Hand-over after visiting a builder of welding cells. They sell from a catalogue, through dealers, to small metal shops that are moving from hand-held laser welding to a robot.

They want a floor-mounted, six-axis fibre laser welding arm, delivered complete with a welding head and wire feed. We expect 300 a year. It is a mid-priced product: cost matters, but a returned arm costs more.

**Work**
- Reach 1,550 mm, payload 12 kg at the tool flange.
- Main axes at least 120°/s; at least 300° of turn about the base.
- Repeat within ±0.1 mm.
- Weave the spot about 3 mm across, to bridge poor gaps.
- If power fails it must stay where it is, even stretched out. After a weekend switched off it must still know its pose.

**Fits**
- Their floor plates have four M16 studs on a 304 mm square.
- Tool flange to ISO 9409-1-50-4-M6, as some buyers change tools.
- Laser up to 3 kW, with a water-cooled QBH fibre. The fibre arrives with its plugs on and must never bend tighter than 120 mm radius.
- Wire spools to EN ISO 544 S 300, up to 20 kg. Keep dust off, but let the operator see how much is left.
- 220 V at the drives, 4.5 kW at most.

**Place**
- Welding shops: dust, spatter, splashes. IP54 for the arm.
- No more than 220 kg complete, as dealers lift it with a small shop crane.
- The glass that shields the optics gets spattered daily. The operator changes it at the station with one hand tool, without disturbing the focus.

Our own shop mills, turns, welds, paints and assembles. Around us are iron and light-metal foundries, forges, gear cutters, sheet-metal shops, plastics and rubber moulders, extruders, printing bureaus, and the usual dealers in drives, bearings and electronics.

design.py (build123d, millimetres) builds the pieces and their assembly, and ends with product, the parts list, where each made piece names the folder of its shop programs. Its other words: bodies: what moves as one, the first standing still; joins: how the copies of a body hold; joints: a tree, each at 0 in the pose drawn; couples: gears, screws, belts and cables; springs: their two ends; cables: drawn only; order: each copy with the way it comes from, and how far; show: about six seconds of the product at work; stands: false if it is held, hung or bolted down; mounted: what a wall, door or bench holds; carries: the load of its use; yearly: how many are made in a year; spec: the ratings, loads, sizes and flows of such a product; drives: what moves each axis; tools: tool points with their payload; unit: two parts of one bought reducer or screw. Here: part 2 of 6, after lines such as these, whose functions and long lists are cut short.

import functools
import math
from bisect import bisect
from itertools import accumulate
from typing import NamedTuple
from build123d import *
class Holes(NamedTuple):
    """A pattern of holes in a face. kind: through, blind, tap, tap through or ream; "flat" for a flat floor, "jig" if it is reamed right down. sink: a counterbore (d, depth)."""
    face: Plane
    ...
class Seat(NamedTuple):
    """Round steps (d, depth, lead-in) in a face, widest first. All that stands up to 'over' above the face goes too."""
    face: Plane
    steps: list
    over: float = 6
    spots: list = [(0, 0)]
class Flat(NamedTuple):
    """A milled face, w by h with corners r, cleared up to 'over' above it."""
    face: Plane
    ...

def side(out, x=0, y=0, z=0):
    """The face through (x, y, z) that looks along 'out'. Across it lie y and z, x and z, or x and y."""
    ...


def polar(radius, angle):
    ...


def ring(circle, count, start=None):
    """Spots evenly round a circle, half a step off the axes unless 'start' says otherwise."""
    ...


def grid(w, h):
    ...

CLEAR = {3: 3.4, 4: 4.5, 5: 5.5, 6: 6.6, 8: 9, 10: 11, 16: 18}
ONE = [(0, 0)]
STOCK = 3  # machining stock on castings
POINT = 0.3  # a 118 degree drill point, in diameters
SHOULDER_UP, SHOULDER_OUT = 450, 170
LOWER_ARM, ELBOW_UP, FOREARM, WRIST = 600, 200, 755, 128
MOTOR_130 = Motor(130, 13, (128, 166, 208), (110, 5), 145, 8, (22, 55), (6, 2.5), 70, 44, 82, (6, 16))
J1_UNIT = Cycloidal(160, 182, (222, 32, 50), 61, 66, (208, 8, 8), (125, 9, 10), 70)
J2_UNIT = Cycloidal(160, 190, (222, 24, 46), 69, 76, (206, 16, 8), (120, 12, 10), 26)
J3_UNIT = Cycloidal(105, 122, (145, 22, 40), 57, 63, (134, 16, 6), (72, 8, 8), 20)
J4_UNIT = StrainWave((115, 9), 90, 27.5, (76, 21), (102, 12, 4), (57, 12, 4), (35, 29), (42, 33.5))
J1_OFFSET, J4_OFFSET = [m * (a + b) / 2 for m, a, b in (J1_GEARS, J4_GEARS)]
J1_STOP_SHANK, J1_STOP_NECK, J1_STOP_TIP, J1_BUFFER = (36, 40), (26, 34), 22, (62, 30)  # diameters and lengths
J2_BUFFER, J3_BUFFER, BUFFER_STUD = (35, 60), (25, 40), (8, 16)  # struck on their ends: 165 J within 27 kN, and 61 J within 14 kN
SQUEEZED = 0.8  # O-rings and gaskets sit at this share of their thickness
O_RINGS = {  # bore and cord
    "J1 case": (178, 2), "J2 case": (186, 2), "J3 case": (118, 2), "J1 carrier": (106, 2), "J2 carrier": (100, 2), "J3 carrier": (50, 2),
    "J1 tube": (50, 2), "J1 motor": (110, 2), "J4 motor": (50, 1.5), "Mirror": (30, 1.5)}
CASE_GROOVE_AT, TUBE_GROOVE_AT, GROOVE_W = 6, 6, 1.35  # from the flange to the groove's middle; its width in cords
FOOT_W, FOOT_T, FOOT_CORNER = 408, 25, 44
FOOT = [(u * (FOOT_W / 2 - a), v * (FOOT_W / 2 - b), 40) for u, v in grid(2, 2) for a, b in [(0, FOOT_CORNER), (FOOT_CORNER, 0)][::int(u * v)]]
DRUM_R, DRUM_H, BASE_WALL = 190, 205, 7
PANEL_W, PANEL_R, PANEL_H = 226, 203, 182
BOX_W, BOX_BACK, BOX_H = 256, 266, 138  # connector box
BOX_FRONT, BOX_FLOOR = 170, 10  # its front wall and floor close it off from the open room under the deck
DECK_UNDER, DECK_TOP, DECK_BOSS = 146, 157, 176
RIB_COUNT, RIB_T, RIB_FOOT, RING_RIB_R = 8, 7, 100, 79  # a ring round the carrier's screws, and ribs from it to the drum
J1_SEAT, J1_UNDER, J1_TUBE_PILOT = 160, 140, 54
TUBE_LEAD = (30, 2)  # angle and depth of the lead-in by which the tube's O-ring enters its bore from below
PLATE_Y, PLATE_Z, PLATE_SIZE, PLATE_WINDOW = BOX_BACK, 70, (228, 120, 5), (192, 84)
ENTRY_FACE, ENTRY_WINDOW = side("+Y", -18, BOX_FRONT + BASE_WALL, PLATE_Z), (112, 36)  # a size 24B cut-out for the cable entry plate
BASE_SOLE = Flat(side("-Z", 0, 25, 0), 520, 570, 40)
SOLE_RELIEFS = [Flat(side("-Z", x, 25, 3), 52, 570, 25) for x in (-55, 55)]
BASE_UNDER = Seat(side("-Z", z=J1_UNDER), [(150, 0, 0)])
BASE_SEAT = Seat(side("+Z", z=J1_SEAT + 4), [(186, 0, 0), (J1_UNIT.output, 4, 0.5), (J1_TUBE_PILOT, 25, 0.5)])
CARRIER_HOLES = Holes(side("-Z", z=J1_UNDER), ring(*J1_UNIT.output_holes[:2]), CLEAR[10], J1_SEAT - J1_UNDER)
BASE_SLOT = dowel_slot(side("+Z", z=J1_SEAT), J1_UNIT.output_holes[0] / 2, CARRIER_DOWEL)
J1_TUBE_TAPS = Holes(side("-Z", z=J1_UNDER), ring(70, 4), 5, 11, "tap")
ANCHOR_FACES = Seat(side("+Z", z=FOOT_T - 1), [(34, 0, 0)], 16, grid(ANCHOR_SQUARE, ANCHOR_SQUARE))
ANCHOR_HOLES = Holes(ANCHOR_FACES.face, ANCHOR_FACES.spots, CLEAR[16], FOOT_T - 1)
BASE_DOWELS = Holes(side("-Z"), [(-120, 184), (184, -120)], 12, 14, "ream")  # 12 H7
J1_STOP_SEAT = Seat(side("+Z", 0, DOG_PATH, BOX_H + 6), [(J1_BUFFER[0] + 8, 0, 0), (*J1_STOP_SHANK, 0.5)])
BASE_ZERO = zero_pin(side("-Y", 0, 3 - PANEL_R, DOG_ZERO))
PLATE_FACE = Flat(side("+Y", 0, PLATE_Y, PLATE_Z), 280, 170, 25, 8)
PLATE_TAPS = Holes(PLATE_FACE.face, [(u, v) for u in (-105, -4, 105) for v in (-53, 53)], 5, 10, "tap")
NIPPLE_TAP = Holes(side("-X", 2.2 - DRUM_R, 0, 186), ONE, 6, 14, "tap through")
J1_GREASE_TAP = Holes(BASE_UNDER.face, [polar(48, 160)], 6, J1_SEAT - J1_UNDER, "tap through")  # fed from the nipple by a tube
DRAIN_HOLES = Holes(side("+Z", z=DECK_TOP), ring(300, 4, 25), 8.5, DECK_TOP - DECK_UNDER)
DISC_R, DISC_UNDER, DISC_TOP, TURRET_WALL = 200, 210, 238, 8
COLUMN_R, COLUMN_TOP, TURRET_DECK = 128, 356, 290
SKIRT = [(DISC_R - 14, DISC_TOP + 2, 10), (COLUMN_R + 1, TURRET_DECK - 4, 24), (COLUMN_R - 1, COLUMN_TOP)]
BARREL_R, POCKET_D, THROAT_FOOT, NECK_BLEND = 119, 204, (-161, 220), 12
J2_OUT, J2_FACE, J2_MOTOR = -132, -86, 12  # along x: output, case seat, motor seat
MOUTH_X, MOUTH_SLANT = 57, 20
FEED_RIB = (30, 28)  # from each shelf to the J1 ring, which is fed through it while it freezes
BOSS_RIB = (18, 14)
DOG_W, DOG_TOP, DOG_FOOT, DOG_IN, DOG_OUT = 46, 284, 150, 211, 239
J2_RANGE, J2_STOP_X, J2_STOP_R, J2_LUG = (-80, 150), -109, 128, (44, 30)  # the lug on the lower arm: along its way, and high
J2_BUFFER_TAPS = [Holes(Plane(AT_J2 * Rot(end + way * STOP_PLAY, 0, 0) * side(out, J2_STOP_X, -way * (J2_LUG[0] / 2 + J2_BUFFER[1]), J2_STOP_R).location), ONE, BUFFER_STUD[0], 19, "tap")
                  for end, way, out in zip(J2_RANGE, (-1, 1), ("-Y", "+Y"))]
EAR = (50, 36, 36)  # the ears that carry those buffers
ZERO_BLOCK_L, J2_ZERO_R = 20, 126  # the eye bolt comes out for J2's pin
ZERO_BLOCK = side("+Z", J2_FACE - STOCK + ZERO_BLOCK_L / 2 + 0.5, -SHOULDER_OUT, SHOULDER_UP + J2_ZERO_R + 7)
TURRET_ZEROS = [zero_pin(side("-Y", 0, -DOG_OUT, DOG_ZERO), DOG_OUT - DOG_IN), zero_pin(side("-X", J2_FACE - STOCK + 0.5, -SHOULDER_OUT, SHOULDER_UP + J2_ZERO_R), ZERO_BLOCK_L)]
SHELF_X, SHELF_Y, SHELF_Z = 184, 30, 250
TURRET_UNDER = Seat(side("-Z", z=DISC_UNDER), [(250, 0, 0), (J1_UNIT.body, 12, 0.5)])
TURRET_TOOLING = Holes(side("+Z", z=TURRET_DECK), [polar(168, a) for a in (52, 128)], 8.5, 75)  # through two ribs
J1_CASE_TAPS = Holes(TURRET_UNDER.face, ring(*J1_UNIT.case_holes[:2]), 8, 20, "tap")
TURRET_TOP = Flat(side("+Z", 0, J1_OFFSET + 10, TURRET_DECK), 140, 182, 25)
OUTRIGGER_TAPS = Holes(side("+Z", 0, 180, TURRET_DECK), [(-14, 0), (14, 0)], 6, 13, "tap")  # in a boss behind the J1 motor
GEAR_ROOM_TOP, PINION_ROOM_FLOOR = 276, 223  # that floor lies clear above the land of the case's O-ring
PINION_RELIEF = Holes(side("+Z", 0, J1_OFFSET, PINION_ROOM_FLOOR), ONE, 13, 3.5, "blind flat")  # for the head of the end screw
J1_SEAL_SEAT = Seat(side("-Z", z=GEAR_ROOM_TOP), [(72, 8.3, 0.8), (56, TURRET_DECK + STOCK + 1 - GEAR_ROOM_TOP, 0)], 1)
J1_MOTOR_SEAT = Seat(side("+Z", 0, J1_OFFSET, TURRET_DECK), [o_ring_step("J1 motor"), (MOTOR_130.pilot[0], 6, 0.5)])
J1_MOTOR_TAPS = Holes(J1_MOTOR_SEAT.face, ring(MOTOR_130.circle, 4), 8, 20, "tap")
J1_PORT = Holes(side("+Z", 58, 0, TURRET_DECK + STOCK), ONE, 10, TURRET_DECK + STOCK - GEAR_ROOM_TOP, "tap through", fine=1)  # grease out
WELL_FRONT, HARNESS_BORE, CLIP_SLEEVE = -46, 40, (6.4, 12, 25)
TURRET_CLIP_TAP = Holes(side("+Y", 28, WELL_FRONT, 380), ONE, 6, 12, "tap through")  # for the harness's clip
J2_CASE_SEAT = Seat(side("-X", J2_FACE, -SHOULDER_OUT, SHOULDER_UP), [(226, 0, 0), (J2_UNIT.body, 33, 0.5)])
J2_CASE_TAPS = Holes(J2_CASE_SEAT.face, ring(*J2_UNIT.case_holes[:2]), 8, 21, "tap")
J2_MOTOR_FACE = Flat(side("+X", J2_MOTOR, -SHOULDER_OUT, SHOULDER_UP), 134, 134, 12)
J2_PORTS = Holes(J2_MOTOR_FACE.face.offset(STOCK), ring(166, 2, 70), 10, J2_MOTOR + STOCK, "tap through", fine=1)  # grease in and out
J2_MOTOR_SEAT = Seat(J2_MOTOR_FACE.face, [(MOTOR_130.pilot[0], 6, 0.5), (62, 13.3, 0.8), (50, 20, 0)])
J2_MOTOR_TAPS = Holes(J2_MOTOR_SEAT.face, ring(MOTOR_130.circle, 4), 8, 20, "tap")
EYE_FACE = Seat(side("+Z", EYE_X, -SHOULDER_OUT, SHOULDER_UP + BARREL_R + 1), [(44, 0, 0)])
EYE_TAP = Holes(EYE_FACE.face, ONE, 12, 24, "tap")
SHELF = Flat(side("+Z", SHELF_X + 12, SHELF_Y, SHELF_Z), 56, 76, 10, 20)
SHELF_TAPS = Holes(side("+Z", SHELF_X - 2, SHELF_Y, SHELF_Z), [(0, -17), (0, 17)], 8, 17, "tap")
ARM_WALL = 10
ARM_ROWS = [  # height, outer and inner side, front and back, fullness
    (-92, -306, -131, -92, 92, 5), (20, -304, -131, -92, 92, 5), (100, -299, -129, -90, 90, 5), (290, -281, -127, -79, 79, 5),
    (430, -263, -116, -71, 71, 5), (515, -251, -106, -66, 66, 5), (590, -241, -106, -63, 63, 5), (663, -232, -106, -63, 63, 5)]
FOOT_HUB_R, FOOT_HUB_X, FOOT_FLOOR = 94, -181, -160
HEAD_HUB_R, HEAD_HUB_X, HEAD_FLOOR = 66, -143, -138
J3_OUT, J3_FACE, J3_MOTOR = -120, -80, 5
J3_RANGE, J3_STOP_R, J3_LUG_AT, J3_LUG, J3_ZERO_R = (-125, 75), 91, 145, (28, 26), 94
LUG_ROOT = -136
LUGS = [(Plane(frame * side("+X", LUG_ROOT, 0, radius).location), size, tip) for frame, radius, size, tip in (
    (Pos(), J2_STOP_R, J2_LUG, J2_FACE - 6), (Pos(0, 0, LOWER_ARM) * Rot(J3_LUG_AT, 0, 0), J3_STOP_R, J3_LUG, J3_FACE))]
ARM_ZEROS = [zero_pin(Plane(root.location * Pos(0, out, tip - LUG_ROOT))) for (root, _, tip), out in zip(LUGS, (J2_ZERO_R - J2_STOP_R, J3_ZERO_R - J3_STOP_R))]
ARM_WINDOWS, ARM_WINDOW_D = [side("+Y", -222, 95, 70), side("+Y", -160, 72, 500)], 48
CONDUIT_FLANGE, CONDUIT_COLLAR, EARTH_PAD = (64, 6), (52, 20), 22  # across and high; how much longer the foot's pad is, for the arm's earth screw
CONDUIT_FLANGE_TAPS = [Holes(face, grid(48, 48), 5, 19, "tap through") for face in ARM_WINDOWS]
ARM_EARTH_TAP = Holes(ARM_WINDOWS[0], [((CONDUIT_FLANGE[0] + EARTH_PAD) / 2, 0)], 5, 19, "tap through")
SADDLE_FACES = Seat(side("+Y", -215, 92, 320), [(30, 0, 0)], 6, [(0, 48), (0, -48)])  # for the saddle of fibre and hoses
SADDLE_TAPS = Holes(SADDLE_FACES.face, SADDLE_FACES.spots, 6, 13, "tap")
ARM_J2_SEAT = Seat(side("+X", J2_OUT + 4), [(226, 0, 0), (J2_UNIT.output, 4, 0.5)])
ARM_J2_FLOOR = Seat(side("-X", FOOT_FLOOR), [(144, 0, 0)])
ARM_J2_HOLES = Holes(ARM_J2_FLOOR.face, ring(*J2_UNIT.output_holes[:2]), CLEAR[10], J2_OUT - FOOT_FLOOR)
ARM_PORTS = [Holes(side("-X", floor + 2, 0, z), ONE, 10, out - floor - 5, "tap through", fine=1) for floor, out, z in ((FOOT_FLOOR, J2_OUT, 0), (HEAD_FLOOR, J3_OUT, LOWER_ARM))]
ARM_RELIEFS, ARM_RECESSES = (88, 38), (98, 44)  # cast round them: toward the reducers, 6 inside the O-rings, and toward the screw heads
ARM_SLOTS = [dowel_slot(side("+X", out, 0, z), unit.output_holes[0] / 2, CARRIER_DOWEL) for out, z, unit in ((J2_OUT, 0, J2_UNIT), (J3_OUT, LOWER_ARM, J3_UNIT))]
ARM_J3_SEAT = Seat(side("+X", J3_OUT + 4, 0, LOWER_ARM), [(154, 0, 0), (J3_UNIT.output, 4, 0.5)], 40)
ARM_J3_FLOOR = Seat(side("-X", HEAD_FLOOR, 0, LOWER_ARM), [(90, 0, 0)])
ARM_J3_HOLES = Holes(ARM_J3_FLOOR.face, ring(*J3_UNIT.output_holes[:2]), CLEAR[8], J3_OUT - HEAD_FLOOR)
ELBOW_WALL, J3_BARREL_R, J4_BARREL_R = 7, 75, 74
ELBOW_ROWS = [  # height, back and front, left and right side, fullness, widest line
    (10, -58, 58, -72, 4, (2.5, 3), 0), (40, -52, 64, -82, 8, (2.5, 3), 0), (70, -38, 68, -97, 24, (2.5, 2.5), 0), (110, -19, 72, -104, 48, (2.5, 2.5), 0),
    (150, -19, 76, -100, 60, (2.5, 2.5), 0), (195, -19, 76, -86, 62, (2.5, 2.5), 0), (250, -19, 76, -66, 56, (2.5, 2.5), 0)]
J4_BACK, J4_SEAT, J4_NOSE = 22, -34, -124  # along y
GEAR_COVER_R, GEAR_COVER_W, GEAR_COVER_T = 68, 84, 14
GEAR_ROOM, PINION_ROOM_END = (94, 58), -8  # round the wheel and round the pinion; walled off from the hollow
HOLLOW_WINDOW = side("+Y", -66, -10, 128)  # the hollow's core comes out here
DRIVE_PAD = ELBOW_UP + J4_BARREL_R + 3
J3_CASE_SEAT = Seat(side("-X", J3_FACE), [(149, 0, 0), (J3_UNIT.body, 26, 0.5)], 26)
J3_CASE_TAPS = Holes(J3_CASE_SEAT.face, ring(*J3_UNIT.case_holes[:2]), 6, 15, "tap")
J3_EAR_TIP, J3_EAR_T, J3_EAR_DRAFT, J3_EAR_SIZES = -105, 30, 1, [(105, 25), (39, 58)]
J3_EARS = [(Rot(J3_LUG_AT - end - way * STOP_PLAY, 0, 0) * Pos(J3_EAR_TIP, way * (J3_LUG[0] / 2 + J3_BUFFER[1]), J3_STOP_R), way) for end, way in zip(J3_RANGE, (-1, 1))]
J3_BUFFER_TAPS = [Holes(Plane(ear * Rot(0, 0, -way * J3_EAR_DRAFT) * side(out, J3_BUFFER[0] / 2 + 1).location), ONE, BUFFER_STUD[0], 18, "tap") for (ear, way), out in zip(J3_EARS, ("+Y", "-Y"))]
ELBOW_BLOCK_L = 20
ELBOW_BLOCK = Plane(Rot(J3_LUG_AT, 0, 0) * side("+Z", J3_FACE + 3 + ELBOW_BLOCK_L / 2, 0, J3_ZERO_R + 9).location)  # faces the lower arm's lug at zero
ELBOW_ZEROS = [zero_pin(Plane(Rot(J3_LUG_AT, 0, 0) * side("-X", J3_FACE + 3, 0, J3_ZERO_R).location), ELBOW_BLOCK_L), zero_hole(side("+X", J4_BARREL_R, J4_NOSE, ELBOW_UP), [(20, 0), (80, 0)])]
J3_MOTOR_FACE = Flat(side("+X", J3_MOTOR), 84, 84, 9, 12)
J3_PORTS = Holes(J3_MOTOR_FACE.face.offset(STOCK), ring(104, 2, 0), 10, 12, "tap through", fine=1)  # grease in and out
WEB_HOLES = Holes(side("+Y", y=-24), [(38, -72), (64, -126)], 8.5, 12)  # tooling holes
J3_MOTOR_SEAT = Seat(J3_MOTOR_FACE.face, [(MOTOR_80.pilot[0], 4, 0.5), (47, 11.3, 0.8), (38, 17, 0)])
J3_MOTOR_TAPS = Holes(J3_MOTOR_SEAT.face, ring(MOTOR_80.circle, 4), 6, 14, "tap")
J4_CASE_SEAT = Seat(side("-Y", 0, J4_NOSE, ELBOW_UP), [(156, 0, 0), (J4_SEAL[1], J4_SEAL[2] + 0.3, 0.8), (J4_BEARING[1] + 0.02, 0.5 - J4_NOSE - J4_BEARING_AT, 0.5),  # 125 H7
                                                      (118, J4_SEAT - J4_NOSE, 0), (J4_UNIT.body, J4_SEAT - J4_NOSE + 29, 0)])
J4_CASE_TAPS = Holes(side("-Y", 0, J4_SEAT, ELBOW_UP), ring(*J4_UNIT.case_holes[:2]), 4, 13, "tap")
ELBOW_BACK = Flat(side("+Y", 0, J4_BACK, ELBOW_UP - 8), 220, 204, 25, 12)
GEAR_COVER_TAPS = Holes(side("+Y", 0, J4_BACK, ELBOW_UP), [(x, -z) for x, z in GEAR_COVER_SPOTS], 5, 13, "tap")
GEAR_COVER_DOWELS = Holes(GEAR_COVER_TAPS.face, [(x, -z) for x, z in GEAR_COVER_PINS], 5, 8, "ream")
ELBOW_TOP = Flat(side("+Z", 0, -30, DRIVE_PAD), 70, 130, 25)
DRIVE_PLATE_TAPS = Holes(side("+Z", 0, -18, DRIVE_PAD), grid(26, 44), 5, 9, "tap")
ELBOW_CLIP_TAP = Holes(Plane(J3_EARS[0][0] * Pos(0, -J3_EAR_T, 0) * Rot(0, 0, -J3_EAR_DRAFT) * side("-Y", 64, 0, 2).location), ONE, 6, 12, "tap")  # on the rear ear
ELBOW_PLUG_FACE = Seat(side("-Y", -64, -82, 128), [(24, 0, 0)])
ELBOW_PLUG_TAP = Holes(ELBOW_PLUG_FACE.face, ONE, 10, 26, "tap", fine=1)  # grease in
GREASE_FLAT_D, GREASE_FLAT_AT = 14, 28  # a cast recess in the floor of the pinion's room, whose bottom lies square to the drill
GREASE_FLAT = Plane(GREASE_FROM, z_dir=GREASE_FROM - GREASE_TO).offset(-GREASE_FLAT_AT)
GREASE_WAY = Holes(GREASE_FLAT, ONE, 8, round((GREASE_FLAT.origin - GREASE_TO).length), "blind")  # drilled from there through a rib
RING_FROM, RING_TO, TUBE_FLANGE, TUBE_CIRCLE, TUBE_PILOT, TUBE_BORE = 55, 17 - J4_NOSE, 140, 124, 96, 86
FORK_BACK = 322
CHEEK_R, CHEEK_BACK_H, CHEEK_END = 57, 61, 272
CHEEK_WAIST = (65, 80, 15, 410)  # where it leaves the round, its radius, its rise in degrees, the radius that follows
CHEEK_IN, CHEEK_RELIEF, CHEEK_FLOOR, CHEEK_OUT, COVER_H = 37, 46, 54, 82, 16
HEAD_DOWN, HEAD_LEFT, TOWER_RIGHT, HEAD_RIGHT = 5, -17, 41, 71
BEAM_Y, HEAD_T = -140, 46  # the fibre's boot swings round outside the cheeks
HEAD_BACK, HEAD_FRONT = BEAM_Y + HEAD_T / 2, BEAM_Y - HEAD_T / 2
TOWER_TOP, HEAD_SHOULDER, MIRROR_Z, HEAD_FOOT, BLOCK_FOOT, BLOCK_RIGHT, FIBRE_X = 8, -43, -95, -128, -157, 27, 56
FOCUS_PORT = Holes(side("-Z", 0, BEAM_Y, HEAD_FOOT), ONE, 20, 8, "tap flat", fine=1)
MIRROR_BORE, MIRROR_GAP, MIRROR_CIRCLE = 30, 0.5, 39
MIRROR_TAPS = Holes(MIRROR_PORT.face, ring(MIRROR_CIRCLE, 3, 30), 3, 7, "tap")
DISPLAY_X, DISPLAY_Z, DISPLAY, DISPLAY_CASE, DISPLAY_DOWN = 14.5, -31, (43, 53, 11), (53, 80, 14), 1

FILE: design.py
DISPLAY_WINDOW = Flat(side("-Z", z=DISPLAY_CASE[2] + 0.4), DISPLAY[0] - 4, DISPLAY[1] - 4, 3.2, 4)
DISPLAY_NOTCH = Flat(side("-Z", -24, -17, 5), 16, 6, 2.9, 5)  # for the display's cable
BLOCK_TAPS = Holes(FOCUS_PORT.face, [(21, -14), (21, 14), (-12.5, -15.5)], 3, 8, "tap")
BLOCK_HOLES = Holes(side("-Z", 0, BEAM_Y, BLOCK_FOOT), BLOCK_TAPS.spots, CLEAR[3], HEAD_FOOT - BLOCK_FOOT, sink=(6, 5))
NOZZLE_PORT = Holes(BLOCK_HOLES.face, ONE, 20, 8, "tap flat", fine=1)
BLOCK_WAY = Holes(BLOCK_HOLES.face, ONE, 15, 21)
DRAWER_W, DRAWER_T, DRAWER_TAIL, WINDOW = 30, 8, HEAD_T / 2 + 15, (25, 2)
DRAWER_GRIP, DRAWER_LEAD = (7, 2.5), 1  # radius and depth of the finger notches; the lead-in for the seal on the head's edge
WINDOW_SEAL = (21, 25.3, 2, 0.2)  # bore, outside, fitted height, and how far its lip stands over that when free
WINDOW_DOWN = WINDOW[1] + WINDOW_SEAL[2]  # under the head body's foot
DRAWER_SLOT = Flat(side("+Z", 0, BEAM_Y - 14, HEAD_FOOT - DRAWER_T), DRAWER_W, DRAWER_W + 28, DRAWER_W / 2 - 0.1, DRAWER_T)
GAS_PORT = Holes(side("-X", HEAD_LEFT, BEAM_Y, -141), ONE, 5, 10, "tap through")
DRAWER_TAP = Holes(side("+X", BLOCK_RIGHT, BEAM_Y - 4, HEAD_FOOT - DRAWER_T / 2), ONE, 4, BLOCK_RIGHT - DRAWER_W / 2, "tap through")
POST_TAPS = Holes(side("-Y", 10, HEAD_FRONT, -149), [(-5.5, 0), (5.5, 0)], 3, 6, "tap")
GUIDE_TAPS = Holes(side("+Y", 0, HEAD_BACK, -149), [(-6, 0), (6, 0)], 3, 6, "tap")
DRAWER_SEAT = Seat(side("+Z"), [(WINDOW[0] + 0.2, WINDOW_DOWN - 0.1, 0), (20, DRAWER_T + 0.5, 0)], 1)
POST_T, POST_DROP, POST_TILT, POST_HEAD = 12, 43, 35, 19
POST_HOLES = Holes(side("+Z", z=POST_T), POST_TAPS.spots, CLEAR[3], POST_T)
POST_LEAD = Holes(POST_HOLES.face, [(0, -POST_DROP)], 6.5, POST_T / 2 - 2)
POST_PORT = Holes(Plane(Pos(0, -POST_DROP, POST_T / 2) * Rot(0, 0, -POST_TILT) * side("+X", POST_HEAD / 2).location), ONE, 8, POST_HEAD, "tap through", fine=1)
GUIDE_W, GUIDE_TOP, GUIDE_LEG, GUIDE_FOOT, GUIDE_OUT = 20, 7, 8, (39, 55, 24), 16  # the holder hangs behind the nozzle tube; its foot: from, to and height
GUIDE_D, GUIDE_HOLE, GUIDE_IN, TIP_L = 6, 3, 9, 12
GUIDE_PATH = (36, 100, 35, 14)  # straight, bend radius, angle, straight: the wire meets the beam at its focus
GUIDE_STEP = Flat(side("+Z", 0, GUIDE_FOOT[0] - 30, GUIDE_LEG), 40, 60, 0.1, GUIDE_FOOT[2])
GUIDE_HOLES = Holes(side("+Z", z=GUIDE_LEG), GUIDE_TAPS.spots, CLEAR[3], GUIDE_LEG)
GUIDE_BORE = Holes(side("+Y", 0, GUIDE_FOOT[1], GUIDE_OUT), ONE, GUIDE_D + 0.1, GUIDE_IN + 0.5, "blind")
LINER_PORT = Holes(side("-Y", 0, GUIDE_FOOT[0], GUIDE_OUT), ONE, 5, 7, "tap through")
GUIDE_SET_TAP = Holes(side("+Z", 0, GUIDE_FOOT[1] - 4.5, GUIDE_FOOT[2]), ONE, 4, GUIDE_FOOT[2] - GUIDE_OUT - 2, "tap through")
LENS, COLLIMATING_F, FOCUSING_F = (18.9, 4), 75, 200  # the focus lies 21 under the nozzle
# The fibre ends 71.7 from the collimating lens's flat, at its focus. The receptacle screws 1.5 up or down from there, which moves the focus by 10, and a ring locks it
COLLIMATOR_L, LOCK_RING, FOCUS_TRAVEL, RECEPTACLE_THREAD, RECEPTACLE_L = 52.2, (28, 3), 1.5, 11.5, 47
QBH_D, QBH_NOSE, QBH_L, QBH_BOOT, QBH_TIES = 33, 46, 60, 75, (19, 55)
QBH_PORTS = Holes(side("+Y", 0, QBH_D / 2, 8), [(-7, 0), (7, 0)], 5, 5, "blind flat")  # water in and out
COLLIMATOR = [(15, -6.8), (20, -6.8, 0.6), (20, -2), (18.4, -2), (18.4, 0), (26, 0, 0.5), (26, COLLIMATOR_L, 0.5), (20, COLLIMATOR_L, 0.5), (20, COLLIMATOR_L - 10),
              (19, COLLIMATOR_L - 10), (19, COLLIMATOR_L - 14), (15, COLLIMATOR_L - 14)]
LENS_RING_L = 6.5
LENS_RING = [(15, 0, 0.3), (20, 0, 0.5), (20, 5, 0.5), (18.4, 5), (18.4, LENS_RING_L), (15, LENS_RING_L)]
LENS_RING_HOLES = Holes(side("-Z"), [(-8.4, 0), (8.4, 0)], 1, 2, "blind")
MIRROR_FLANGE = MIRROR_GAP + 4
MIRROR_PLUG = [(0, MIRROR_FLANGE), (HEAD_T, MIRROR_FLANGE, 0.5), (HEAD_T, MIRROR_GAP, 0.3), (MIRROR_BORE - 0.1, MIRROR_GAP), (MIRROR_BORE - 0.1, -3), (MIRROR_BORE - 1, -4), (MIRROR_BORE - 1, -28), (0, -28)]
MIRROR_PLUG_HOLES = Holes(side("+Z", z=MIRROR_FLANGE), MIRROR_TAPS.spots, CLEAR[3], 4)
MIRROR_JACKS = Holes(MIRROR_PLUG_HOLES.face, ring(MIRROR_CIRCLE, 3, 90), 3, 4, "tap through")
MIRROR, MIRROR_FACE = (25, 3), Plane((0, 0, FIBRE_X - HEAD_RIGHT), (1, 0, 0), (0, 1, -1))  # centred where the beam ways cross; it shows the beam 25 by 17.7
MIRROR_SEAT = Seat(MIRROR_FACE, [(43, 0, 0), (MIRROR[0] + 0.1, MIRROR[1], 0)], 20)
NOZZLE_TUBE = [(14, -6.5, 0.3), (20, -6.5, 0.6), (20, -2), (18.4, -2), (18.4, 0), (22, 0, 0.4), (22, 54), (23.4, 55), (23.4, 68), (22, 69), (22, 88), (16, 106), (12, 106, 0.4), (12, 97), (11, 97), (11, 60), (14, 60)]
NOZZLE = [(8, -7), (12, -7, 0.6), (12, -2), (10.4, -2), (10.4, 0), (14, 0, 0.4), (14, 22), (8, 34), (6, 34), (6, 20), (8, 20)]  # the bore passes the beam with a 3.5 sweep
LAMP_NECK, POINTER_NECK = (10, 17, 132, 30), (9, 20, 37, 26)  # straight, bend radius, angle, straight

# ---------------------------------------------------------------- lofted bodies
def cross_section(x, y0, y1, z0, z1, n, mid, slope):
    """The outline across X at x: y0 to y1 wide at height mid, z0 to z1 high. n: 2 an ellipse, 3 full, 6 nearly square; (above, below) if they differ. Both halves lean in from mid by slope, the draft."""
    y, half, edges = (y0 + y1) / 2, (y1 - y0) / 2, []
    for high, power in zip((z1 - mid, z0 - mid), n if isinstance(n, tuple) else (n, n)):
        lean = min(slope * abs(high), 0.6 * half)
        turns = [k * math.pi / 400 for k in range(401)]
        rise = [abs(math.sin(t)) ** (2 / power) if 0 < k < 400 else 0 for k, t in enumerate(turns)]
        fine = [Vector(x, y + (half - lean * r) * math.copysign(abs(math.cos(t)) ** (2 / power), math.cos(t)), mid + high * r) for t, r in zip(turns, rise)]
        run = [0, *accumulate((b - a).length for a, b in zip(fine, fine[1:]))]
        spots = [(bisect(run, s := run[-1] * k / 12) - 1, s) for k in range(1, 12)]
        points = [fine[0], *(fine[i] + (fine[i + 1] - fine[i]) * ((s - run[i]) / (run[i + 1] - run[i])) for i, s in spots), fine[-1]]
        ways = [Vector(0, -lean, way * high).normalized() * (run[-1] / 12) for way in (1, -1)]
        edges.append(Edge.make_spline(points, ways, parameters=list(range(13)), scale=False))
    return Wire(edges)


def rounded(s, depth, how):
    """Rows that close the end s over depth: a "dome", a barrel about "y" or "z" (which narrows at its tip, for draft), or "flat" with an edge of that radius."""
    x, y0, y1, z0, z1, n, mid = s
    y, out = (y0 + y1) / 2, []
    for f in (0.12, 0.2, 0.3, 0.4, 0.5, 0.6, 0.7, 0.8, 0.87, 0.93, 0.97, 0.99, 1):
        fy, fz = {"dome": (f, f), "y": (1, f), "z": (f, 1 - (1 - f) ** 4 * 1.3), "flat": (1, 1)}[how]
        edge = abs(depth) * (1 - f) * (how == "flat")
        out.append((x + depth * (1 - math.sqrt(1 - f * f)), y + (y0 - y) * fy + edge, y + (y1 - y) * fy - edge, mid + (z0 - mid) * fz + edge, mid + (z1 - mid) * fz - edge, n, mid))
    return out


def even(rows):
    """Rows at even steps, on curves that pass through the given ones and never overshoot them: a loft through uneven sections bulges."""
    flat = [(*r[:5], *(r[5] if isinstance(r[5], tuple) else (r[5], r[5])), r[6]) for r in rows]
    steps = [math.hypot(b[0] - a[0], max(abs(v - u) for u, v in zip(a[1:5], b[1:5]))) for a, b in zip(flat, flat[1:])]
    rates = [[(v - u) / h for u, v in zip(a, b)] for a, b, h in zip(flat, flat[1:], steps)]
    slopes = [rates[0], *([2 * p * q / (p + q) if p * q > 0 else 0 for p, q in zip(a, b)] for a, b in zip(rates, rates[1:])), rates[-1]]
    out, count = [], min(max(round(sum(steps) / 15), 20), 40)
    for i in range(count):
        s, k = i * sum(steps) / (count - 1), 0
        while k < len(steps) - 1 and s > steps[k]:
            s, k = s - steps[k], k + 1
        t, h = s / steps[k], steps[k]
        r = [(1 + 2 * t) * (1 - t) ** 2 * a + t * (1 - t) ** 2 * h * p + t * t * (3 - 2 * t) * b + t * t * (t - 1) * h * q for a, b, p, q in zip(flat[k], flat[k + 1], slopes[k], slopes[k + 1])]
        out.append((*r[:5], (r[5], r[6]), r[7]))
    return out


def laid(rows, wall, start, end, past):
    rows = [(*r[:5], r[5] if len(r) > 5 else 2.5, r[6] if len(r) > 6 else (r[3] + r[4]) / 2) for r in rows]
    if wall:
        slope = lambda k, i: (rows[min(k + 1, len(rows) - 1)][i] - rows[max(k - 1, 0)][i]) / (rows[min(k + 1, len(rows) - 1)][0] - rows[max(k - 1, 0)][0])
        rows = [(r[0], *(r[i] + wall * math.hypot(1, slope(k, i)) * (1 if i % 2 else -1) for i in range(1, 5)), *r[5:]) for k, r in enumerate(rows)]
    for way, how in ((1, start), (-1, end)):
        first, rest = (rows[0], rows[1:]) if way > 0 else (rows[-1], rows[-2::-1])
        first = (first[0] + way * (wall if how else -past * bool(wall)), *first[1:])
        rows = ((rounded(first, way * max(how[0] - wall, 1), how[1]) if how else [first]) + rest)[::way]
    return even(rows)


def body(rows, at, wall=0.0, start=None, end=None, past=1.0, draft=1.5):
    """A smooth solid along X of the plane 'at' through rows (x, y0, y1, z0, z1, n, mid). With wall: the room inside it."""
    rows = laid(rows, wall, start, end, past)
    near = [(rows[max(k - 1, 0)], rows[min(k + 1, len(rows) - 1)]) for k in range(len(rows))]
    steep = [min(math.hypot(1, max(abs(b[1] - a[1]), abs(b[2] - a[2])) / (b[0] - a[0])), 4) for a, b in near]
    return Solid.make_loft([at * cross_section(*r, math.tan(math.radians(draft)) * s) for r, s in zip(rows, steep)])


# ---------------------------------------------------------------- sketches and cuts
def broken(points):
    """An outline of (d, z) or (d, z, chamfer) as plain (radius, z) corners."""
    corners, out = [Vector(p[0] / 2, p[1]) for p in points], []
    for k, (p, here) in enumerate(zip(points, corners)):
        ends = [corners[k - 1], corners[(k + 1) % len(corners)]]
        out += [here + (end - here).normalized() * p[2] for end in ends] if len(p) > 2 and p[2] else [here]
    return [(v.X, v.Y) for v in out]


def half_section(points, plane=Plane.XY):
    """The face that, turned about the plane's z, gives the round piece with this outline."""
    return Face(Wire.make_polygon([plane.from_local_coords((r, 0, z)) for r, z in broken(points)]))


def lathed(points, plane=Plane.XY):
    """The solid of revolution about the plane's z."""
    return Solid.revolve(half_section(points, plane), 360, Axis(plane.origin, plane.z_dir))


def outline(points, plane=Plane.XY):
    """A face from corners (u, v) or (u, v, radius)."""
    face = Face(Wire.make_polygon([(p[0], p[1], 0) for p in points]))
    for p in points:
        if len(p) > 2:
            face = face.fillet_2d(p[2], [v for v in face.vertices() if math.dist((v.X, v.Y), p[:2]) < 1e-6])
    return plane * (face if face.normal_at().Z > 0 else -face)


def plate(w, h, r, plane=Plane.XY):
    return outline([(*p, r) for p in grid(w, h)], plane)


def post(plane, d, height, draft=0, spot=(0, 0)):
    """A round boss or plug that rises from the plane and narrows by its draft."""
    top = d - 2 * abs(height) * math.tan(math.radians(draft))
    return lathed([(0, 0), (d, 0), (top, height), (0, height)], plane.shift_origin(plane.from_local_coords(spot)))


def tapered(shape, parting, angle=1):
    """The shape with draft from the parting plane on its outermost faces."""
    bounds = (parting.location.inverse() * shape).bounding_box()

    def plan(height):
        less = 2 * abs(height) * math.tan(math.radians(angle)) - 0.1
        return outline(grid(bounds.size.X - less, bounds.size.Y - less), Plane(parting.location * Pos(bounds.center().X, bounds.center().Y, height))).outer_wire()

    return shape & Solid.make_loft([plan(bounds.min.Z - 1), plan(0), plan(bounds.max.Z + 1)], True)


def cutter(feature):
    """What the tools take away at one spot of a feature."""
    if isinstance(feature, Flat):
        return Solid.extrude(plate(feature.w, feature.h, feature.r), (0, 0, feature.over))
    if isinstance(feature, Seat):
        points, top = [(0, feature.over)], feature.over
        for d, depth, lead in feature.steps:
            mouth = min(top, 0)
            points += [(d + 2 * lead, top)] * (top > mouth or not lead) + [(d + 2 * lead, mouth), (d, mouth - lead)] * bool(lead) + [(d, -depth)]
            top = -depth
        return lathed([*points, (0, top)])
    wide, deep = feature.sink
    points = [(0, 0), (wide, 0), (wide, -deep), (feature.d, -deep)] if wide else [(0, 0), (feature.d, 0)]
    if "through" in feature.kind:
        return lathed([*points, (feature.d, -feature.depth - 1), (0, -feature.depth - 1)])
    if "blind" not in feature.kind:
        points += [(feature.d, -feature.depth), (feature.drill, -feature.depth)]
    points += [(feature.drill, -feature.drill_depth), (0, -feature.drill_depth - POINT * feature.drill * ("flat" not in feature.kind))]
    return lathed(list(dict.fromkeys(points)))


def places(feature):
    return [feature.face.location * Pos(*spot) for spot in getattr(feature, "spots", ONE)]


def machine(*features):
    """Cuts faces, seats and holes out of the piece that is being built."""
    for feature in features:
        with Locations(*places(feature)):
            add(cutter(feature), mode=Mode.SUBTRACT)


def round_groove(name, d, middle):
    """What is turned out of a pilot of diameter d for this O-ring."""
    cord = O_RINGS[name][1]
    root, half = d - 2 * SQUEEZED * cord, GROOVE_W * cord / 2
    return lathed([(root, middle - half), (d + 1, middle - half), (d + 1, middle + half), (root, middle + half)])


def box(x, y, z):
    return Solid.make_box(x[1] - x[0], y[1] - y[0], z[1] - z[0], Plane((x[0], y[0], z[0])))


# ---------------------------------------------------------------- base
@functools.cache
def base_skin():
    with BuildPart() as skin:
        with BuildSketch(Plane.XY.offset(-STOCK)) as plan:  # drum with the raised panel on its front
            Circle(PANEL_R)
            with Locations((0, -PANEL_R / 2)):
                Rectangle(PANEL_W, PANEL_R + 10, mode=Mode.INTERSECT)
            fillet(plan.vertices().group_by(Axis.Y)[0], 14)
        extrude(amount=PANEL_H + STOCK, taper=1)
        fillet(skin.edges().group_by(Axis.Z)[-1], 9)
        add(post(Plane.XY.offset(-STOCK), 2 * DRUM_R + 2, DRUM_H + STOCK, 1))
        fillet(skin.edges().group_by(Axis.Z)[-1], 3)
        with BuildPart() as housing:  # connector box
            extrude(plate(BOX_W, 160, 12, side("+Z", 0, BOX_BACK + 4 - 80, -STOCK)), BOX_H + STOCK, taper=1)
            fillet(housing.edges().group_by(Axis.Z)[-1], 6)
        with BuildPart() as sole:
            extrude(outline(FOOT, Plane.XY.offset(-STOCK)), FOOT_T + STOCK, taper=1.5)
            fillet(sole.edges().group_by(Axis.Z)[-1], 4)
        add(post(J1_STOP_SEAT.face.offset(-8), J1_BUFFER[0] + 2, 8 + STOCK, 5))
        with BuildSketch(Plane.XZ):  # blend between drum and foot
            add(outline([(DRUM_R - 4, FOOT_T - 2), (DRUM_R + 9.5, FOOT_T - 2), (DRUM_R + 9.5, FOOT_T + 0.2), (DRUM_R + 1.2, FOOT_T + 1.5, 8), (DRUM_R - 1, FOOT_T + 30), (DRUM_R - 4, FOOT_T + 30)]))
        revolve(axis=Axis.Z)
        add(lathed([(0, DECK_TOP + 8 + STOCK), (DECK_BOSS, DECK_TOP + 8 + STOCK), (DECK_BOSS + 4, DECK_TOP, 0), (2 * (DRUM_R - BASE_WALL - 4), DECK_TOP, 4),
                    (2 * (DRUM_R - BASE_WALL - 3), DRUM_H + 1), (0, DRUM_H + 1)]), mode=Mode.SUBTRACT)  # tray for the reducer
        add(lathed([(0, DECK_TOP + 4), (J1_UNIT.output - 8, DECK_TOP + 4), (J1_UNIT.output - 6, DECK_TOP + 12), (0, DECK_TOP + 12)], Plane.XY.offset(2)), mode=Mode.SUBTRACT)
        extrude(plate(12, 22, 4, side("+Z", 10 - DRUM_R, 0, DECK_TOP - 2)), 196 - DECK_TOP, taper=1.5)  # boss of the grease nipple
    return skin.part


@functools.cache
def base_core():
    """The room under the deck, open to the floor, and the connector box with its two windows."""
    inner = 2 * (DRUM_R + 1 - BASE_WALL)
    with BuildPart() as core:
        revolve(half_section([(0, -40), (inner, -40), (inner, -STOCK), (inner - 5, DECK_UNDER, 6), (166, DECK_UNDER), (156, J1_UNDER - STOCK), (46, J1_UNDER - STOCK),
                              (46, DRUM_H + 20), (0, DRUM_H + 20)]), Axis.Z)
        with BuildSketch(Plane.XY.offset(12)) as behind_panel:
            Circle(PANEL_R - BASE_WALL - 1)
            with Locations((0, -PANEL_R / 2 - 40)):
                Rectangle(PANEL_W - 24, PANEL_R - 60, mode=Mode.INTERSECT)
            fillet(behind_panel.vertices().group_by(Axis.Y)[0], 8)
        extrude(amount=DECK_UNDER - 18, taper=1)
        extrude(plate(BOX_W - 20, 60, 10, side("+Z", 0, BOX_FRONT - 30, -40)), BOX_H - BASE_WALL + 40)
        add(box((-BOX_W / 2, BOX_W / 2), (BOX_FRONT, BOX_BACK), (-40, BOX_H)), mode=Mode.SUBTRACT)
        inside, outside = 2 * RING_RIB_R, 2 * (RING_RIB_R + RIB_T + 2)
        revolve(half_section([(inside - 1, DECK_TOP), (inside, RIB_FOOT, 2), (outside, RIB_FOOT, 2), (outside + 3, DECK_UNDER - 6), (outside + 15, DECK_UNDER), (outside + 15, DECK_TOP)]), Axis.Z, mode=Mode.SUBTRACT)
        with PolarLocations(0, RIB_COUNT):
            add(box((RING_RIB_R + 3, PANEL_R), (-RIB_T / 2, RIB_T / 2), (RIB_FOOT, DECK_TOP)), mode=Mode.SUBTRACT)
        add(post(side("+X", RING_RIB_R - 4, 0, J1_UNDER - 14), 20, RIB_T + 14).rotate(Axis.Z, 202))  # way for the grease tube
        front, back = BOX_FRONT + BASE_WALL, BOX_BACK - 18
        extrude(plate(BOX_W - 20, back - front, 10, side("+Z", 0, (front + back) / 2, BOX_FLOOR)), BOX_H - BASE_WALL - BOX_FLOOR)
        extrude(plate(*PLATE_WINDOW, 5, side("+Y", 0, BOX_BACK - 30, PLATE_Z)), 70)
        extrude(plate(*ENTRY_WINDOW, 4, ENTRY_FACE.offset(1)), -BASE_WALL - 2)
        extrude(plate(70, back - BOX_FRONT + 4, 6, side("-Z", 0, (BOX_FRONT + back) / 2 + 2, BOX_H)), J1_STOP_SHANK[1] + 1, mode=Mode.SUBTRACT)  # beam that carries the stop pin
    return core.part


def make_base():
    with BuildPart() as base:
        add(base_skin())
        add(base_core(), mode=Mode.SUBTRACT)
        machine(BASE_SOLE, *SOLE_RELIEFS, BASE_UNDER, BASE_SEAT, BASE_SLOT, CARRIER_HOLES, J1_TUBE_TAPS, J1_GREASE_TAP, BASE_DOWELS)
        angle, depth = TUBE_LEAD
        add(post(side("+Z", z=J1_UNDER), J1_TUBE_PILOT + 2 * depth * math.tan(math.radians(angle)), 2 * depth, angle), mode=Mode.SUBTRACT)
        machine(ANCHOR_FACES, ANCHOR_HOLES, J1_STOP_SEAT, PLATE_FACE, PLATE_TAPS, NIPPLE_TAP, DRAIN_HOLES, BASE_ZERO)
    return base.part


# ---------------------------------------------------------------- turret
def mouth(inset=0):
    """The slanted plane of the motor pocket's mouth, looking outward."""
    dx, dy = polar(1, -MOUTH_SLANT)
    return Plane((MOUTH_X, -SHOULDER_OUT, SHOULDER_UP), (0, 0, 1), (dx, dy, 0)).offset(-inset)


@functools.cache
def shoulder_block():
    """The barrel on its neck, with the slanted mouth, blended into skirt and column."""
    y, z = -SHOULDER_OUT, SHOULDER_UP
    chin, nape = [Vector(y, z) + Vector(polar(BARREL_R, a)) for a in (208, 50)]
    with BuildPart() as block:
        with BuildSketch(side("+X", J2_FACE - STOCK)):
            with BuildLine():
                hood = ThreePointArc(nape, (y, z + BARREL_R), chin)
                throat = TangentArc(chin, THROAT_FOOT, tangent=hood % 1)
                back = TangentArc(nape, (-24, 420), tangent=-(hood % 0))
                Polyline(throat @ 1, (-24, THROAT_FOOT[1]), back @ 1)
            make_face()
        extrude(amount=230)
        split(bisect_by=mouth(), keep=Keep.BOTTOM)
        lip = block.faces().sort_by(Axis.X)[-1].edges().filter_by(GeomType.ELLIPSE)
        fillet(lip, 10)
        with BuildSketch(Plane.XZ):  # the skirt's cone, drawn on for the blend to run out on
            beyond = Vector(SKIRT[0][:2]) * 2 - Vector(SKIRT[1][:2])
            add(outline([(0, beyond.Y), (beyond.X, beyond.Y), SKIRT[1], SKIRT[2][:2], (0, COLUMN_TOP)]))
        revolve(axis=Axis.Z)
        fillet([e for e in block.edges(Select.NEW) if e.center().X > J2_FACE and e.center().Z < COLUMN_TOP - 1], NECK_BLEND)
        split(bisect_by=Plane.XY.offset(DISC_TOP - 5))
    return block.part


@functools.cache
def turret_skin():
    y, z, rim = -SHOULDER_OUT, SHOULDER_UP, 2 * DISC_R
    with BuildPart() as skin:
        with BuildSketch(Plane.XZ):  # disc, skirt and column
            add(outline([(0, DISC_UNDER - STOCK), (125, DISC_UNDER - STOCK), (125, DISC_UNDER), (DISC_R, DISC_UNDER), (DISC_R - 1, DISC_TOP, 5), *SKIRT, (0, COLUMN_TOP)]))
        revolve(axis=Axis.Z)
        add(shoulder_block())
        with BuildPart() as dog:  # stop dog over the base's rim
            extrude(outline([(-DOG_OUT, DOG_FOOT), (-DOG_IN, DOG_FOOT), (-DOG_IN, DISC_UNDER + 2, 4), (-180, DISC_UNDER + 2), (-180, DOG_TOP), (-DOG_OUT, DOG_TOP, 14)], side("+X", -DOG_W / 2)), DOG_W)
            fillet([e for e in dog.edges() if abs(e.center().X) > DOG_W / 2 - 0.1 and (e.center().Y < -DOG_IN - 15 or e.center().Z > DOG_TOP - 1)], 3)
        with BuildPart() as pad:  # seat of the J1 motor
            extrude(plate(140, 110, 14, side("+Z", 0, J1_OFFSET + 15, DISC_TOP)), TURRET_DECK + STOCK - DISC_TOP, taper=2)
        extrude(plate(56, 50, 8, side("+Z", 0, OUTRIGGER_TAPS.face.origin.Y - 10, DISC_TOP - 4)), TURRET_DECK + STOCK - DISC_TOP + 4, taper=2)  # boss of the hose outrigger
        for way in (1, -1):  # shelves for the spool bracket, on either side
            extrude(plate(44, 66, 10, side("+Z", way * (SHELF_X - 8), SHELF_Y, DISC_UNDER)), SHELF_Z + STOCK - DISC_UNDER, taper=2)
        for angle in (203, 228):  # ribs on the skirt
            rib = outline([(COLUMN_R - 4, 250), (DISC_R - 8, DISC_TOP - 2), (DISC_R - 10, DISC_TOP + 6), (COLUMN_R - 4, TURRET_DECK + 12)], Plane.XZ.offset(-5))
            add(Solid.extrude(rib, (0, -10, 0)).rotate(Axis.Z, angle))
        extrude(plate(ZERO_BLOCK_L + 0.6, 34, 4, ZERO_BLOCK.offset(-20)), 20, taper=2)
        for tap in J2_BUFFER_TAPS:
            extrude(plate(*EAR[:2], 5, Plane(tap.face.location * Pos((EAR[0] - EAR[1]) / 2, 0))), -EAR[2])
        add(post(EYE_FACE.face.offset(-10), 40, 10 + STOCK, 3))
    return skin.part

@functools.cache
def turret_cores():
    """The rooms: under the skirt and in the neck, round the gears, the well, behind the J2 reducer, the motor pocket."""
    y, z, wall = -SHOULDER_OUT, SHOULDER_UP, TURRET_WALL
    axis = side("+X", 0, y, z)
    with BuildPart() as skirt:
        revolve(half_section([(240, 190), (2 * DISC_R - 20, 190), (2 * DISC_R - 20, DISC_TOP - 8, 3), (2 * COLUMN_R, TURRET_DECK - 12), (190, TURRET_DECK - 12, 3), (190, 243, 3), (240, 240, 3)]), Axis.Z)
        with BuildPart() as neck:
            extrude(outline([(-106, 245), (-160, 222), (-166, 248), (-226, 338, 4), (-170, 328), (-135, 332), (-100, 350), (-58, 392, 4), (-58, 300, 6), (-106, 300)], side("+X", J2_FACE + wall + 1)), 200)
            split(bisect_by=mouth(wall + 1), keep=Keep.BOTTOM)
        add(post(side("+Z", 0, J1_OFFSET, 211), 84, 80), mode=Mode.SUBTRACT)
        for u, v in J1_MOTOR_TAPS.spots:
            add(post(side("+Z", u, J1_OFFSET + v, 238), 26, 60), mode=Mode.SUBTRACT)
        for way in (1, -1):
            extrude(plate(44, 64, 10, side("+Z", way * (SHELF_X - 4), SHELF_Y, 222)), 60, mode=Mode.SUBTRACT)
            extrude(plate(*FEED_RIB, 4, side("+X", way * (SHELF_X - 8), SHELF_Y, DISC_UNDER + 6 + FEED_RIB[1] / 2)), -way * (SHELF_X - 108), mode=Mode.SUBTRACT)
        for spot in TURRET_TOOLING.spots:
            add(post(side("+Z", z=DISC_UNDER + 6), 20, 70, 0, spot), mode=Mode.SUBTRACT)
        for angle in (-30, 52, 128, 210):
            add(box((90, DISC_R), (-4, 4), (DISC_UNDER + 6, TURRET_DECK)).rotate(Axis.Z, angle), mode=Mode.SUBTRACT)
    with BuildPart() as gears:
        revolve(half_section([(0, 190), (J1_UNIT.body - 2 * STOCK, 190), (J1_UNIT.body - 2 * STOCK, 222), (172, 224), (172, GEAR_ROOM_TOP, 5), (48, GEAR_ROOM_TOP), (48, 310), (0, 310)]), Axis.Z)
        for spot in J1_MOTOR_TAPS.spots[2:]:  # bosses that keep the motor's screws out of the grease
            add(post(J1_MOTOR_TAPS.face, 26, -32, 5, spot), mode=Mode.SUBTRACT)
        add(post(PINION_RELIEF.face, 66, 310 - PINION_ROOM_FLOOR))
    with BuildPart() as well:
        with BuildSketch(Plane.XY.offset(TURRET_DECK + STOCK)) as plan:
            Circle(COLUMN_R - wall - 1)
            with Locations((0, 110)):
                Rectangle(156, 180)
            with Locations((0, WELL_FRONT - 100)):
                Rectangle(300, 200, mode=Mode.SUBTRACT)
            fillet(plan.vertices().group_by(Axis.Y)[0], 12)
        extrude(amount=COLUMN_TOP - TURRET_DECK + 2)
        add(box((J2_FACE - STOCK - 1, J2_FACE + 30), (-60, -23), (TURRET_DECK, 400)), mode=Mode.SUBTRACT)
        extrude(plate(200, 100, 12, side("+Z", J2_FACE + 130, 4, COLUMN_TOP + 0.5)), 200)
    with BuildPart() as reducer:
        revolve(half_section([(0, -120), (J2_UNIT.body - 2 * STOCK, -120), (J2_UNIT.body - 2 * STOCK, -54), (218, -50, 4), (218, 0, 6), (84, 0), (78, -7), (42, -7), (42, 30), (0, 30)], axis), Axis(axis.origin, axis.z_dir))
        for spot in J2_MOTOR_TAPS.spots:
            add(post(axis.offset(1), 22, -19, 3, spot), mode=Mode.SUBTRACT)
        with BuildSketch(axis.offset(1)):  # ribs that feed those bosses from the barrel
            with PolarLocations((MOTOR_130.circle / 2 + BARREL_R) / 2, 4, 45):
                Rectangle(BARREL_R - MOTOR_130.circle / 2, BOSS_RIB[0])
        extrude(amount=-BOSS_RIB[1] - 1, taper=3, mode=Mode.SUBTRACT)
        add(post(EYE_FACE.face, 34, -38, 5), mode=Mode.SUBTRACT)
    with BuildPart() as pocket:
        revolve(half_section([(0, J2_MOTOR + STOCK), (POCKET_D - 4, J2_MOTOR + STOCK, 4), (POCKET_D, 140), (0, 140)], axis), Axis(axis.origin, axis.z_dir))
    return [core.part for core in (skirt, gears, well, reducer, pocket)]


def make_turret():
    with BuildPart() as turret:
        add(turret_skin())
        for core in turret_cores():
            add(core, mode=Mode.SUBTRACT)
        machine(TURRET_TOOLING, TURRET_UNDER, J1_CASE_TAPS, TURRET_TOP, J1_SEAL_SEAT, J1_MOTOR_SEAT, J1_MOTOR_TAPS, PINION_RELIEF, J1_PORT, TURRET_CLIP_TAP, OUTRIGGER_TAPS, EYE_FACE, EYE_TAP, SHELF, SHELF_TAPS)
        machine(J2_CASE_SEAT, J2_CASE_TAPS, *J2_BUFFER_TAPS, J2_MOTOR_FACE, J2_PORTS, J2_MOTOR_SEAT, J2_MOTOR_TAPS, *TURRET_ZEROS)
    return turret.part


# ---------------------------------------------------------------- lower arm
ARM_AXES = Plane((0, 0, 0), (0, 0, 1), (0, 1, 0))
ARM_ENDS = dict(start=(92, "y"), end=(63, "y"))


@functools.cache
def lower_arm_skin():
    with BuildPart() as skin:
        add(body(ARM_ROWS, ARM_AXES, **ARM_ENDS))
        add(lathed([(0, FOOT_HUB_X), (2 * FOOT_HUB_R, FOOT_HUB_X, 2), (2 * FOOT_HUB_R, J2_OUT + 4 + STOCK), (0, J2_OUT + 4 + STOCK)], side("+X")))
        add(lathed([(0, HEAD_HUB_X), (2 * HEAD_HUB_R, HEAD_HUB_X, 2), (2 * HEAD_HUB_R, J3_OUT + 4 + STOCK), (0, J3_OUT + 4 + STOCK)], side("+X", z=LOWER_ARM)))
        for root, size, tip in LUGS:  # stop lugs
            lug = Solid.extrude(plate(*size, 4, root), (tip - LUG_ROOT, 0, 0))
            add(tapered(lug, Plane.XZ) if size is J2_LUG else lug)
        for port, across in zip(ARM_PORTS, ARM_RELIEFS):
            add(post(port.face.offset(-port.depth), across, -30), mode=Mode.SUBTRACT)
        for spot in SADDLE_FACES.spots:
            add(post(SADDLE_FACES.face.offset(-26), 26, 26 + STOCK, 4, spot))
        for face, longer in zip(ARM_WINDOWS, (EARTH_PAD, 0)):  # pads of the conduit's flanges
            extrude(plate(CONDUIT_FLANGE[0] + longer + 2, CONDUIT_FLANGE[0] + 2, 8, Plane(face.location * Pos(longer / 2, 0, -14))), 14, taper=3)
    return skin.part


@functools.cache
def lower_arm_core():
    """The hollow, with the slanted openings at foot and head and two windows in the back."""
    with BuildPart() as core:
        add(body(ARM_ROWS, ARM_AXES, ARM_WALL, **ARM_ENDS))
        add(post(side("-X", -110), 2 * FOOT_HUB_R - 8, -110 - FOOT_FLOOR + STOCK), mode=Mode.SUBTRACT)
        add(post(side("-X", -100, 0, LOWER_ARM), 2 * HEAD_HUB_R + 30, -100 - HEAD_FLOOR + STOCK), mode=Mode.SUBTRACT)
        add(post(side("-X", FOOT_FLOOR - STOCK - 0.5), 152, 160))  # ways for the driver
        add(post(side("-X", HEAD_FLOOR - STOCK - 0.5, 0, LOWER_ARM), 96, 140))
        for port, across in zip(ARM_PORTS, ARM_RECESSES):
            add(post(port.face, across, 10))
        extrude(outline([(FOOT_HUB_X - 0.5, -110), (FOOT_HUB_X - 0.5, -76), (-330, 145), (-330, -110)], side("-Y", y=110)), 220)
        scoop = [[(FOOT_HUB_X - 0.5, -110), (FOOT_HUB_X - 0.5, z), (-330, z + 120), (-330, -110)] for z in (46, -22)]
        loft([outline(points, side("-Y", y=y)) for points, y in zip(scoop, (-110, 5))], ruled=True)
        extrude(outline([(HEAD_HUB_X - 0.5, 680), (HEAD_HUB_X - 0.5, 651), (-280, 572), (-280, 680)], side("-Y", y=80)), 160)
        for face in ARM_WINDOWS:
            add(post(face.offset(-40), ARM_WINDOW_D, 50))
    return core.part


def make_lower_arm():
    with BuildPart() as arm:
        add(lower_arm_skin())
        add(lower_arm_core(), mode=Mode.SUBTRACT)
        machine(ARM_J2_SEAT, ARM_J2_FLOOR, ARM_J2_HOLES, ARM_J3_SEAT, ARM_J3_FLOOR, ARM_J3_HOLES, *ARM_PORTS, *ARM_SLOTS, *ARM_ZEROS)
        machine(SADDLE_FACES, SADDLE_TAPS, *CONDUIT_FLANGE_TAPS, ARM_EARTH_TAP)
    return arm.part


# ---------------------------------------------------------------- elbow housing
ELBOW_AXES = Plane((0, 0, 0), (0, 0, 1), (1, 0, 0))


def gear_case(grow, plane):
    """The outline of the J4 gear case and its cover, about the roll axis, with v up."""
    with BuildSketch() as case:
        Circle(GEAR_COVER_R + grow)
        with Locations((0, -J4_OFFSET - 4)):
            RectangleRounded(GEAR_COVER_W + 2 * grow, GEAR_COVER_W + 2 * grow, 10 + grow)
        fillet([v for v in case.vertices() if abs(math.hypot(v.X, v.Y) - GEAR_COVER_R - grow) < 0.01 and v.Y < -1], 14 - grow)
    return plane * case.face()


@functools.cache
def elbow_skin():
    roll = side("-Y", z=ELBOW_UP)
    with BuildPart() as skin:
        add(body(ELBOW_ROWS, ELBOW_AXES, end=(50, "dome")))
        add(lathed([(0, J3_FACE - STOCK), (2 * J3_BARREL_R - 3, J3_FACE - STOCK), (2 * J3_BARREL_R, 0), (2 * J3_BARREL_R - 14, J3_MOTOR + STOCK), (0, J3_MOTOR + STOCK)], side("+X")))
        add(lathed([(0, -J4_BACK - STOCK), (2 * J4_BARREL_R, -J4_BACK - STOCK), (2 * J4_BARREL_R, STOCK - J4_NOSE, 5), (0, STOCK - J4_NOSE)], roll))
        extrude(gear_case(2, roll.offset(-J4_BACK - STOCK)), 40)
        for (ear, way), (length, inner) in zip(J3_EARS, J3_EAR_SIZES):
            high = J3_STOP_R + J3_BUFFER[0] / 2 + 2 - inner
            extrude(plate(J3_EAR_T, high, 2, Plane(ear * side("+X", 0, way * J3_EAR_T / 2, inner + high / 2 - J3_STOP_R).location)), length, taper=-J3_EAR_DRAFT)
        extrude(plate(ELBOW_BLOCK_L, 22, 3, ELBOW_BLOCK), -34)
        add(tapered(Solid.extrude_taper(plate(44, 66, 8, side("+Z", 0, -18, DRIVE_PAD - 20)), (0, 0, 20 + STOCK), 2), side("+X")))
        web = outline([(0, -54), (44, -58, 10), (J4_BARREL_R, -112, 12), (J4_BARREL_R, -ELBOW_UP), (60, -ELBOW_UP), (0, -175)], WEB_HOLES.face)
        add(tapered(Solid.extrude(web, (0, -WEB_HOLES.depth, 0)), side("+X")))
        with BuildSketch(ELBOW_PLUG_FACE.face.offset(2)):  # boss of the grease plug
            with Locations((8, 10)):
                RectangleRounded(62, 40, 8, rotation=52)
        extrude(amount=-34)
    return skin.part


@functools.cache
def elbow_cores():
    """The room behind the J3 reducer, the hollow, and the J4 gear room."""
    pitch, roll = side("+X"), side("-Y", z=ELBOW_UP)
    with BuildPart() as reducer:
        revolve(half_section([(0, -130), (J3_UNIT.body - 2 * STOCK, -130), (J3_UNIT.body - 2 * STOCK, -54), (126, -50), (126, -4, 6), (66, -4), (60, -11), (31, -11), (31, 45), (0, 45)], pitch), Axis.X)
        for spot in J3_MOTOR_TAPS.spots:
            add(post(pitch, 20, -17, 6, spot), mode=Mode.SUBTRACT)
    with BuildPart() as hollow:
        add(body(ELBOW_ROWS, ELBOW_AXES, ELBOW_WALL + 1, end=(50, "dome")))
        add(post(pitch.offset(-120), 2 * J3_BARREL_R + 16, 200), mode=Mode.SUBTRACT)
        add(post(roll.offset(-40), 2 * J4_BARREL_R - 12, 140), mode=Mode.SUBTRACT)
        add(box((-120, 90), (J4_BACK - 20, 80), (0, 300)), mode=Mode.SUBTRACT)
        add(post(J3_BUFFER_TAPS[1].face.offset(2), J3_BUFFER[0], -J3_EAR_T - 2), mode=Mode.SUBTRACT)
        add(post(roll.offset(-60), GEAR_ROOM[1] + 2 * ELBOW_WALL, 60 - PINION_ROOM_END + ELBOW_WALL, 0, (0, -J4_OFFSET)), mode=Mode.SUBTRACT)
        add(post(ELBOW_PLUG_FACE.face, 24, -ELBOW_PLUG_TAP.depth - 12), mode=Mode.SUBTRACT)
        add(lathed([(0, GREASE_FLAT_AT), (GREASE_FLAT_D + 12, GREASE_FLAT_AT), (GREASE_FLAT_D + 12, -4), (18, -12), (18, -GREASE_WAY.depth), (0, -GREASE_WAY.depth)], GREASE_FLAT), mode=Mode.SUBTRACT)
        add(post(HOLLOW_WINDOW, 30, 40))
    with BuildPart() as gears:
        revolve(half_section([(0, -60), (GEAR_ROOM[0], -60), (GEAR_ROOM[0], 5.5), (J4_UNIT.body - 2 * STOCK, 8), (J4_UNIT.body - 2 * STOCK, STOCK - J4_SEAT), (112, STOCK - J4_SEAT),
                              (113, 40 - J4_NOSE), (0, 40 - J4_NOSE)], roll), Axis(roll.origin, roll.z_dir))
        add(post(roll.offset(-60), GEAR_ROOM[1], 60 - PINION_ROOM_END, 0, (0, -J4_OFFSET)))
        add(post(GREASE_FLAT, GREASE_FLAT_D, GREASE_FLAT_AT, -3))
    return [reducer.part, hollow.part, gears.part]


def make_elbow_housing():
    with BuildPart() as elbow:
        add(elbow_skin())
        for core in elbow_cores():
            add(core, mode=Mode.SUBTRACT)
        machine(J3_CASE_SEAT, J3_CASE_TAPS, *J3_BUFFER_TAPS, J3_MOTOR_FACE, J3_PORTS, WEB_HOLES, J3_MOTOR_SEAT, J3_MOTOR_TAPS, J4_CASE_SEAT, J4_CASE_TAPS)
        machine(ELBOW_BACK, GEAR_COVER_TAPS, GEAR_COVER_DOWELS, ELBOW_TOP, DRIVE_PLATE_TAPS, ELBOW_PLUG_FACE, ELBOW_PLUG_TAP, GREASE_WAY, ELBOW_CLIP_TAP, *ELBOW_ZEROS)
    return elbow.part


# ---------------------------------------------------------------- fork, cheek covers and wrist body
def cheek(inset, plane, corner=12):
    """The side outline of a cheek: round at the pitch axis, waisted behind it, and full at the back."""
    u, v = polar(CHEEK_R - inset, CHEEK_WAIST[0])
    with BuildSketch() as shape:
        with BuildLine():
            lobe = ThreePointArc((u, -v), (inset - CHEEK_R, 0), (u, v))
            waist = JernArc(lobe @ 1, lobe % 1, CHEEK_WAIST[1] + inset, 90 - CHEEK_WAIST[0] + CHEEK_WAIST[2])
            swell = JernArc(waist @ 1, waist % 1, CHEEK_WAIST[3] - inset, -CHEEK_WAIST[2])
            back = Line(swell @ 1, (CHEEK_END - inset, (swell @ 1).Y))
            mirror([waist, swell, back], Plane.XZ)
            Line(back @ 1, (CHEEK_END - inset, -(swell @ 1).Y))
        make_face()
        fillet(shape.vertices().group_by(Axis.X)[-1], corner)
    return plane * shape.face()


@functools.cache
def fork_skin():
    wide = CHEEK_OUT + STOCK
    with BuildPart() as skin:
        extrude(cheek(0, side("+X")), wide, both=True, taper=1)
        sections = [plate(2 * wide - 10, 2 * CHEEK_BACK_H - 8, 24, side("+Y", y=CHEEK_END - 8)), plate(2 * wide - 16, 2 * CHEEK_BACK_H - 8, 32, side("+Y", y=CHEEK_END + 8)),
                    plate(124, 114, 54, side("+Y", y=FORK_BACK - 20))]
        add(tapered(Solid.make_loft([section.outer_wire() for section in sections]), side("+X")))
        add(tapered(lathed([(0, FORK_BACK - 24), (TUBE_FLANGE, FORK_BACK - 22, 3), (TUBE_FLANGE, FORK_BACK + STOCK), (0, FORK_BACK + STOCK)], side("+Y")), side("+X")))
    return skin.part
